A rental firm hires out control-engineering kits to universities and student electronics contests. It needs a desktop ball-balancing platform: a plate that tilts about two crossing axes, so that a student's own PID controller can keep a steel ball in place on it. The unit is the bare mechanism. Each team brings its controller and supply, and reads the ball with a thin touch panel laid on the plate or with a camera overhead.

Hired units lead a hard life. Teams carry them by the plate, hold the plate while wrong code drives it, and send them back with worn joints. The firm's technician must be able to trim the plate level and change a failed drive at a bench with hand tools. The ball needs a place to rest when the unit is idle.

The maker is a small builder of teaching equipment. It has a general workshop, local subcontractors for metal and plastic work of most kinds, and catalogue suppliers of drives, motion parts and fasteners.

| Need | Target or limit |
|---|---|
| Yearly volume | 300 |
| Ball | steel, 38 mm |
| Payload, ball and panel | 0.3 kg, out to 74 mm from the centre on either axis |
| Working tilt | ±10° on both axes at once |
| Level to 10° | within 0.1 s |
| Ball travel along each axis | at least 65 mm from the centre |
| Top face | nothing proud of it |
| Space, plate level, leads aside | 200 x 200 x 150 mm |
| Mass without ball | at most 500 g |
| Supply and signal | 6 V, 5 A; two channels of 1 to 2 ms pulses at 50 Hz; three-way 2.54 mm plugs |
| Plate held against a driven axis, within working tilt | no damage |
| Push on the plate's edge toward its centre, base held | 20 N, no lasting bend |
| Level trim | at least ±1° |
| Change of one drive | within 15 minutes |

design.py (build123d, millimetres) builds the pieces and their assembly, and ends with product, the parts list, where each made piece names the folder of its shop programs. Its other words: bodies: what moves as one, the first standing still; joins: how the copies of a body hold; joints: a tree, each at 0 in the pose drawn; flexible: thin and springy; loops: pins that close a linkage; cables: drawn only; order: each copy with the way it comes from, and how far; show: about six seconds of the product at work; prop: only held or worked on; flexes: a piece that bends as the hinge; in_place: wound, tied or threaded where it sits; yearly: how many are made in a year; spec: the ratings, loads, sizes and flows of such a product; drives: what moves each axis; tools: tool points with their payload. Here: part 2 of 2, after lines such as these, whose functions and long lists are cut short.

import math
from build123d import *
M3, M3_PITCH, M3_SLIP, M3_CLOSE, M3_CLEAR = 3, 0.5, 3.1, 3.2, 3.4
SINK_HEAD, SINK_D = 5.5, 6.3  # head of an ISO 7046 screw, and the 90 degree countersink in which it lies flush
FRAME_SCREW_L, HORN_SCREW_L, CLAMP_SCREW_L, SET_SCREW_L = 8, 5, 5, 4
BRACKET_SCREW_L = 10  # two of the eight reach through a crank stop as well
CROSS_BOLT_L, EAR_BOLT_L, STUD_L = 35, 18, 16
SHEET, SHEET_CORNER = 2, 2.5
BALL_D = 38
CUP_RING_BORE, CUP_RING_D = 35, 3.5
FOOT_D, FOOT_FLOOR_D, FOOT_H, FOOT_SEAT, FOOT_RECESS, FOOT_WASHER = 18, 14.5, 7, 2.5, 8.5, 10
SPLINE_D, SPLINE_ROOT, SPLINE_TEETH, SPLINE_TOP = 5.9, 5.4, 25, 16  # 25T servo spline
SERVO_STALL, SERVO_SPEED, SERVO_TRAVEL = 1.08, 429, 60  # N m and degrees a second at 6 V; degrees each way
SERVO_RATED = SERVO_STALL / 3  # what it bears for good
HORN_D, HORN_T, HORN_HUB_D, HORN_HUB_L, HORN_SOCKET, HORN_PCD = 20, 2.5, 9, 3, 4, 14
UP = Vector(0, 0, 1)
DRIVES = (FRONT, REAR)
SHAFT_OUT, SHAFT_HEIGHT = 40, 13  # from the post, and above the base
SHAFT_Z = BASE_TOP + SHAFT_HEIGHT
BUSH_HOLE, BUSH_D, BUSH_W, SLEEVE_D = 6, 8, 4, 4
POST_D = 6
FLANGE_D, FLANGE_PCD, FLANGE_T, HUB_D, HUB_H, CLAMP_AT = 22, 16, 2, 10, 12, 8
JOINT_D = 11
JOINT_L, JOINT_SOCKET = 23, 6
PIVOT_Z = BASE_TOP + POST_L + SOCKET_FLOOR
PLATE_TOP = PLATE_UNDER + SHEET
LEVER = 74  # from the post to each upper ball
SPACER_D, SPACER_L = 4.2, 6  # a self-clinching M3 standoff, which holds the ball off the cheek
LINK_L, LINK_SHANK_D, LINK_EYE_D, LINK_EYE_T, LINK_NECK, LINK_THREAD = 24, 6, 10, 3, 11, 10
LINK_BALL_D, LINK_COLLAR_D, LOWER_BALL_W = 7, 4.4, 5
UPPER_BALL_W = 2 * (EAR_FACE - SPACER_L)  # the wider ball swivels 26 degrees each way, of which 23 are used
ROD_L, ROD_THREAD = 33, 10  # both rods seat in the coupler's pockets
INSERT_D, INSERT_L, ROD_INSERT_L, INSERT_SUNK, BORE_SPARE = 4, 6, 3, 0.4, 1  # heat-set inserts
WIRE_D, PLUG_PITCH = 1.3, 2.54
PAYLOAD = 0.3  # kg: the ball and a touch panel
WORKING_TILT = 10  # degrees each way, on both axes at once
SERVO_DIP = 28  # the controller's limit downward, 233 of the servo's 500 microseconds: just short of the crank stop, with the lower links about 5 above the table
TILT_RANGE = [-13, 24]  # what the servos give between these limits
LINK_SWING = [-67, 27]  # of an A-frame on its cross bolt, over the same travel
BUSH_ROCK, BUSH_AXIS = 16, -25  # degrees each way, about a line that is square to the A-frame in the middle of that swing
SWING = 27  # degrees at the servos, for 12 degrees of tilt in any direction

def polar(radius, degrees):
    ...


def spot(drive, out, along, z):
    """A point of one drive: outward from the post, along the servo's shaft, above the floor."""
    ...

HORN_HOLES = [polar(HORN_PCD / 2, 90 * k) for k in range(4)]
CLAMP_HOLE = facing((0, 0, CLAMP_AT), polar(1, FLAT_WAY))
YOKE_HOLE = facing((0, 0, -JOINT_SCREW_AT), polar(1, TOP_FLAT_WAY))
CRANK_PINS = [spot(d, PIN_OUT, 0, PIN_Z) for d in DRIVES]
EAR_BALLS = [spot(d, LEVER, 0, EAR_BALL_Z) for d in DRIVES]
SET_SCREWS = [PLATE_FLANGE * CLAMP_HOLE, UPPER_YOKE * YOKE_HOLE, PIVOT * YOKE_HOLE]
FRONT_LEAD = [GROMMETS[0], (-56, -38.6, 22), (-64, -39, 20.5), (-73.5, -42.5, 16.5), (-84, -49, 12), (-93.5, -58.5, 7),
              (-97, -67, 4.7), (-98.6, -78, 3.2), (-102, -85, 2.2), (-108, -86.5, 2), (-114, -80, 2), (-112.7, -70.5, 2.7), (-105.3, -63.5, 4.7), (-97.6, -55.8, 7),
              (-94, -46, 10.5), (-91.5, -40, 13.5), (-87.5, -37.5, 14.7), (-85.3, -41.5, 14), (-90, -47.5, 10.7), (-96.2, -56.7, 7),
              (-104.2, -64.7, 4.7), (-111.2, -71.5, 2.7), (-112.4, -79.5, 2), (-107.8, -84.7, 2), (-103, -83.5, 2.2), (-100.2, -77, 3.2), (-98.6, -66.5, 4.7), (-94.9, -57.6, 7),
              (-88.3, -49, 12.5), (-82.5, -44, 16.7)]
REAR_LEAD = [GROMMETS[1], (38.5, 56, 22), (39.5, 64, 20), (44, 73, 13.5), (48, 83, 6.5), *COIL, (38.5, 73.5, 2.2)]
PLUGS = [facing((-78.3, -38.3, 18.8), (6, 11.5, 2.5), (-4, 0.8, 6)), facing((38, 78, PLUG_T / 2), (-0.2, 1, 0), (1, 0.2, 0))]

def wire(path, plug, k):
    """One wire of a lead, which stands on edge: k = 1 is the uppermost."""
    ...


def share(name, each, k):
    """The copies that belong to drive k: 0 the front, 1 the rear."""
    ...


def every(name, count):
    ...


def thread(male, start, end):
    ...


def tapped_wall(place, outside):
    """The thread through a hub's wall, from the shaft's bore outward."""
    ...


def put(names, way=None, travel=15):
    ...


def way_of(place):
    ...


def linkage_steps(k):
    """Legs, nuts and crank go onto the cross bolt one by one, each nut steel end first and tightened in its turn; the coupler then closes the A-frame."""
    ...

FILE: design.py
def servo_steps(k):
    """The horn goes onto the centred servo, which is then lowered into its bracket and bolted."""
    shaft = DRIVES[k][1]
    one = lambda name: share(name, 1, k)
    return [
        {"group": f"servo {k + 1}", "steps": [put(one("Servo case") + one("Servo output")), put(one("Disc horn"), shaft), put(one("Horn screw"), shaft)]},
        put([f"@servo {k + 1}"], UP, 40),
        put(share("Lug screw", 4, k), -shaft, 10),
        put(share("Lug washer", 4, k), shaft, 5), put(share("Lug nut", 4, k), shaft, 5),
    ]


SERVO = "hobby servo standard 55 g, metal gears, potentiometer feedback, 1.08 N m and 2.5 A stall at 6 V, overload protection that cuts a stall to 0.8 A within 3 s"  # 0.8 A in the motor, which is 0.25 A from the supply
LOWER_LINK, UPPER_LINK = (f"ball link M3 x {LINK_L}, nylon with self-locking thread, brass ball {width} wide with 3 mm bore" for width in (LOWER_BALL_W, UPPER_BALL_W))
FOOT = f"rubber foot {FOOT_D} x {FOOT_H}, screw hole M3, 5 kg"
JOINT = f"miniature universal joint {POST_D} to {POST_D} mm, {JOINT_D} x {JOINT_L}, nickel-plated steel, 30 degrees on each pin, backlash under 1 degree"
BUSH = f"servo mounting grommet with M3 steel sleeve, 70 Shore A, for a {BUSH_HOLE} mm hole in {SHEET} mm sheet"
LINK_BALL = {"material": "brass", "finish": "brass", "grams": 1.1}
LINK_BODY = {"material": "PA6", "finish": "black plastic", "grams": 0.6, "threads": [thread(False, (0, 0, LINK_L), (0, 0, LINK_L - LINK_THREAD))]}
FLANGE = {"bought": f"rigid flange coupling, bore {POST_D}, {FLANGE_D} x {HUB_H}, four holes on {FLANGE_PCD} mm", "material": "steel", "finish": "nickel", "grams": 9,
          "threads": [tapped_wall(CLAMP_HOLE, HUB_D)]}
YOKE = {"bought": JOINT, "material": "steel", "finish": "nickel", "grams": 4.5, "threads": [tapped_wall(YOKE_HOLE, JOINT_D)]}
SHEET_PIECE = {"material": "aluminium 5052-H32", "finish": "aluminium"}
STAINLESS_PIECE = {"material": "stainless steel 303", "finish": "stainless steel"}
BLACK_SCREW = {"bought": f"ISO7045 M3x{FRAME_SCREW_L}", "finish": "blackened steel"}
HORN_SCREW, SET_SCREW = {"bought": f"ISO7380 M3x{HORN_SCREW_L}"}, {"bought": f"ISO4026 M3x{SET_SCREW_L}"}
SUNK_SCREW = {"bought": f"countersunk cross-head screw ISO 7046 M3 x {FRAME_SCREW_L}", "material": "steel", "grams": 0.5,
              "threads": [thread(True, (0, 0, (M3 - SINK_D) / 2), (0, 0, -FRAME_SCREW_L))]}
NUT, LOCK_NUT = {"bought": "ISO4032 M3"}, {"bought": "ISO10511 M3"}
SIDES = ("front", "rear")
DRIVE_BODIES = {  # the moving bodies of each drive, and how many of each piece they have
    "crank": (("Crank", 1), ("Servo output", 1), ("Disc horn", 1), ("Horn screw", 1), ("Crank screw", 4), ("Crank bush", 1)),
    "cross bolt": (("Cross bolt", 1), ("Bush sleeve", 1), ("Spacer nut", 4), ("Cross nut", 1), ("Lower link ball", 2)),
    "A-frame": (("Coupler", 1), ("Insert", 1), ("Rod insert", 2), ("Rod screw", 2), ("Pushrod", 2), ("Lower link", 2), ("Stud", 1), ("Upper link", 1)),
}

product = {
    "name": "Ball-and-plate PID balancing platform",
    "yearly": 300,
    "pieces": {
        "Base": {"folder": "base", **SHEET_PIECE},
        "Top plate": {"folder": "top_plate", **SHEET_PIECE},
        "Servo bracket": {"folder": "servo_bracket", **SHEET_PIECE, "finish": "black paint"},  # powder coat
        "Crank": {"folder": "crank", **SHEET_PIECE},
        "Ear": {"folder": "ear", **SHEET_PIECE},
        "Crank stop": {"folder": "crank_stop", **SHEET_PIECE},
        "Post": {"folder": "post", **STAINLESS_PIECE},
        "Stub": {"folder": "stub", **STAINLESS_PIECE},
        "Pushrod": {"folder": "pushrod", "material": "stainless steel 304", "finish": "stainless steel", "threads": [thread(True, (0, 0, 0), (0, 0, ROD_THREAD))]},
        "Coupler": {"folder": "coupler", "material": "PA12", "finish": "black plastic"},
        "Ball cup": {"folder": "ball_cup", "material": "PA12", "finish": "black plastic"},
        "Cup ring": {"bought": f"O-ring {CUP_RING_BORE} x {CUP_RING_D}, NBR, 70 Shore A", "material": "rubber", "finish": "black rubber", "grams": 1.5, "flexible": True},
        "Insert": {"bought": f"INSERT M3x{INSERT_L}"},
        "Rod insert": {"bought": f"INSERT M3x{ROD_INSERT_L}"},
        "Post flange": FLANGE, "Plate flange": FLANGE,
        "Lower yoke": YOKE, "Upper yoke": YOKE, "Spider block": {"bought": JOINT, "material": "steel", "finish": "nickel", "grams": 2},
        "Crank bush": {"bought": BUSH, "material": "rubber", "finish": "black rubber", "grams": 0.1, "flexible": True},
        "Bush sleeve": {"bought": BUSH, "material": "zinc steel", "finish": "zinc steel", "grams": 0.2},
        "Servo case": {"bought": SERVO, "material": "PA6-GF30", "finish": "black plastic", "grams": 52},
        "Servo output": {"bought": SERVO, "material": "brass", "finish": "brass", "grams": 3, "threads": [thread(False, (0, 0, SPLINE_TOP), (0, 0, SPLINE_TOP - HORN_SCREW_L))]},
        "Disc horn": {"bought": "servo disc horn 25T, 20 mm, four M3 on 14 mm", "material": "aluminium", "finish": "aluminium", "grams": 2.2,
                      "threads": [thread(False, (x, y, 0), (x, y, -HORN_T)) for x, y in HORN_HOLES]},
        "Lower link": {"bought": LOWER_LINK, **LINK_BODY}, "Lower link ball": {"bought": LOWER_LINK, **LINK_BALL},
        "Upper link": {"bought": UPPER_LINK, **LINK_BODY}, "Upper link ball": {"bought": UPPER_LINK, **LINK_BALL},
        "Foot": {"bought": FOOT, "material": "rubber", "finish": "black rubber", "grams": 1.4},
        "Foot washer": {"bought": FOOT, "material": "zinc steel", "finish": "zinc steel", "grams": 0.5},
        "Ball": {"bought": f"BALL {BALL_D}", "finish": "chrome", "prop": True},
        "Servo plug": {"bought": "servo connector, three-way 2.54 mm, power input 6 V DC 3 A and signal", "material": "PA6", "finish": "black plastic", "grams": 0.5},
        "Lead band": {"bought": "rubber band cable tie, 3.5 wide", "material": "rubber", "finish": "black rubber", "grams": 0.1},
        "Foot screw": {"bought": f"ISO7045 M3x{FRAME_SCREW_L}", "finish": "nickel"},
        "Bracket screw": {**BLACK_SCREW, "bought": f"ISO7045 M3x{BRACKET_SCREW_L}"},
        "Flange screw": BLACK_SCREW, "Lug screw": BLACK_SCREW, "Stop screw": BLACK_SCREW,
        "Horn screw": HORN_SCREW, "Crank screw": HORN_SCREW,
        "Clamp screw": {"bought": f"ISO4762 M3x{CLAMP_SCREW_L}", "finish": "nickel"},
        "Set screw": SET_SCREW, "Rod screw": SET_SCREW,
        "Cross bolt": {"bought": f"socket cap screw M3 x {CROSS_BOLT_L}, 8.8, threaded to the head", "material": "steel", "finish": "nickel", "grams": 2.1,
                       "threads": [thread(True, (0, 0, 0), (0, 0, -CROSS_BOLT_L))]},
        "Stud": {"bought": f"ISO4026 M3x{STUD_L}"},
        "Plate screw": {**SUNK_SCREW, "finish": "blackened steel"}, "Ear screw": {**SUNK_SCREW, "finish": "nickel"},
        "Cup screw": {**SUNK_SCREW, "finish": "blackened steel"},
        "Ear bolt": {"bought": f"ISO4762 M3x{EAR_BOLT_L}", "finish": "nickel"},
        "Ear spacer": {"bought": f"STANDOFF M3x{SPACER_L}"},
        "Lug washer": {"bought": "ISO7089 M3", "finish": "blackened steel"},
        "Stop nut": NUT, "Cup nut": NUT,
        "Foot nut": NUT, "Bracket nut": NUT, "Flange nut": NUT, "Plate nut": NUT, "Ear nut": NUT, "Lug nut": {**NUT, "finish": "blackened steel"},
        "Spacer nut": LOCK_NUT, "Cross nut": LOCK_NUT, "Ear bolt nut": LOCK_NUT,
    },
    "bodies": {
        "frame": ["Base-1"],
        "spider": ["Spider block-1"],
        "plate": ["Top plate-1", "Upper yoke-1", "Stub-1", "Plate flange-1", *every("Set screw", 2),
                  *[c for name in ("Plate screw", "Plate nut", "Ear screw", "Ear nut") for c in every(name, 4)],
                  *[c for name in ("Ear", "Ear spacer", "Ear bolt", "Ear bolt nut", "Upper link ball") for c in every(name, 2)]],
        **{f"{side} {body}": [c for name, each in pieces for c in share(name, each, k)] for k, side in enumerate(SIDES) for body, pieces in DRIVE_BODIES.items()},
    },
    "joins": [
        # The inserts are knurled, and melted in with a hot tip
        *[[insert, f"Coupler-{k + 1}", "press"] for k in (0, 1) for insert in share("Insert", 1, k) + share("Rod insert", 2, k)],
        *[[f"Ear spacer-{n}", f"Ear-{n}", "press"] for n in (1, 2)],
        ["Ball-1", "Base-1", "rests"],
    ],
    "joints": [
        *[{"name": f"{side} servo", "type": "hinge", "on": "frame", "moves": f"{side} crank", "at": list(spot(d, SHAFT_OUT, 0, SHAFT_Z)), "axis": list(d[0].cross(UP)), "range": [-SERVO_DIP, SERVO_TRAVEL]}
          for side, d in zip(SIDES, DRIVES)],
        {"name": "roll", "type": "hinge", "on": "frame", "moves": "spider", "at": [0, 0, PIVOT_Z], "axis": [0, 1, 0], "range": TILT_RANGE},
        {"name": "pitch", "type": "hinge", "on": "spider", "moves": "plate", "at": [0, 0, PIVOT_Z], "axis": [1, 0, 0], "range": TILT_RANGE},
        # The rubber lets the cross bolt rock any way
        *[{"name": f"{side} bush", "type": "hinge", "on": f"{side} crank", "moves": f"{side} cross bolt", "at": list(at), "axis": list(d[0].rotate(Axis((0, 0, 0), d[0].cross(UP)), BUSH_AXIS)),
           "range": [-BUSH_ROCK, BUSH_ROCK], "flexes": bush} for side, d, at, bush in zip(SIDES, DRIVES, CRANK_PINS, every("Crank bush", 2))],
        # Two ball joints on one bolt, which act as a hinge
        *[{"name": f"{side} crank pin", "type": "hinge", "on": f"{side} cross bolt", "moves": f"{side} A-frame", "at": list(at), "axis": list(d[0].cross(UP)), "range": LINK_SWING}
          for side, d, at in zip(SIDES, DRIVES, CRANK_PINS)],
    ],
    "loops": [{"between": [f"{side} A-frame", "plate"], "type": "ball", "at": list(at), "axis": list(d[1])} for side, d, at in zip(SIDES, DRIVES, EAR_BALLS)],
    "drives": [{"joint": f"{side} servo", "by": share("Servo case", 1, k) + share("Servo output", 1, k), "rated": SERVO_RATED, "peak": SERVO_STALL, "speed": SERVO_SPEED, "brake": False} for k, side in enumerate(SIDES)],
    # The ball may be anywhere on the plate; an arm's end is the worst place, and asks the same of either servo
    "tools": [{"on": "Top plate-1", "at": [LEVER, 0, PLATE_TOP], "payload_kg": PAYLOAD}],
    # Supply: it is no part of this unit. The buyer's controller must give one 6 V, 5 A rail, with a fuse and a switch that stops both drives.
    # Front servo: motor, driver and potentiometer are in its case; brown (0 V), red (6 V, 2.5 A at stall) and orange (50 Hz pulses) run to Servo plug-1.
    # Rear servo: the same, to Servo plug-2. The platform has no brake, fan or sensor of its own.
    "cables": [{"d": WIRE_D, "finish": colour, "through": wire(path, plug, k)} for path, plug in zip((FRONT_LEAD, REAR_LEAD), PLUGS)
               for k, colour in ((-1, "#4a2a1c plastic"), (0, "#c8321e plastic"), (1, "#f08a24 plastic"))],
    "order": [
        put(["Base-1"]),
        *[put([f"Foot-{n}", f"Foot washer-{n}"], -UP) for n in range(1, 5)],
        put(every("Foot screw", 4), UP), put(every("Foot nut", 4), -UP),
        put(every("Servo bracket", 2), UP), put(every("Crank stop", 2), -UP),
        put(every("Bracket screw", 8), UP), put(every("Bracket nut", 8), -UP), put(every("Stop screw", 2), UP), put(every("Stop nut", 2), -UP),
        *servo_steps(0), *servo_steps(1),
        put(["Post flange-1"], UP), put(every("Flange screw", 4), UP), put(every("Flange nut", 4), -UP),
        put(["Ball cup-1"], UP), put(every("Cup screw", 2), UP), put(every("Cup nut", 2), -UP),
        *linkage_steps(0), *linkage_steps(1),
        *[{"group": f"ear {n}", "steps": [put([f"Ear-{n}"]), put([f"Ear spacer-{n}"], -d[1])]} for n, d in enumerate(DRIVES, 1)],
        {"group": "plate", "steps": [  # built on the plate's underside; each shaft goes in to its seat, with its flat under the screw
            put(["Top plate-1"]), put(["@ear 1"], -UP), put(["@ear 2"], -UP), put(every("Ear screw", 4), UP), put(every("Ear nut", 4), -UP),
            put(["Plate flange-1"], -UP), put(every("Plate screw", 4), UP), put(every("Plate nut", 4), -UP),
            *[step for parts, screw, place in zip((["Stub-1"], ["Upper yoke-1", "Spider block-1", "Lower yoke-1"], ["Post-1"]), every("Set screw", 3), SET_SCREWS)
              for step in (put(parts, -UP), put([screw], way_of(place)))]]},
        put(["@plate"], UP, 30), put(["Clamp screw-1"], way_of(CLAMP_HOLE)),
        *[step for n, d in enumerate(DRIVES, 1) for step in (put([f"Ear bolt-{n}"], d[1], EAR_BOLT_L + 5), put([f"Ear bolt nut-{n}"], -d[1]))],
        *[put([name], way_of(place), 4) for name, place in zip(every("Servo plug", 2), PLUGS)], {"put": every("Lead band", 2), "in_place": "tied"},  # the plugs come crimped to the servos' leads
        put(["Ball-1"], UP, 40), put(["Cup ring-1"], UP),  # the ball comes in from the side, above the cup's rim
    ],
    "show": [
        *[{"move": {"front servo": a, "rear servo": b}, "seconds": 0.6} for a, b in ((SWING, 0), (-SWING, 0), (0, 0), (0, SWING), (0, -SWING))],
        *[{"move": dict(zip(("front servo", "rear servo"), polar(SWING, way))), "seconds": 0.3, "steady": True} for way in range(-45, 315, 45)],
        {"move": {"front servo": 0, "rear servo": 0}, "seconds": 0.6},
    ],
    "spec": {
        "grams": 447, "volts": 6, "watts": 6, "size": [None, None, PLATE_TOP],
        "loads": [{"on": "Top plate-1", "newtons": 9.81 * PAYLOAD, "way": [0, 0, -1], "at": [0, -LEVER, PLATE_TOP]}],
        "work": [{"drive": f"{side} servo", "by": "motor", "out": tilt, "travel": 2 * WORKING_TILT, "newtons": 9.81 * PAYLOAD * LEVER, "rated": 1000 * SERVO_RATED}
                 for side, tilt in zip(SIDES, ("roll", "pitch"))],
    },
}
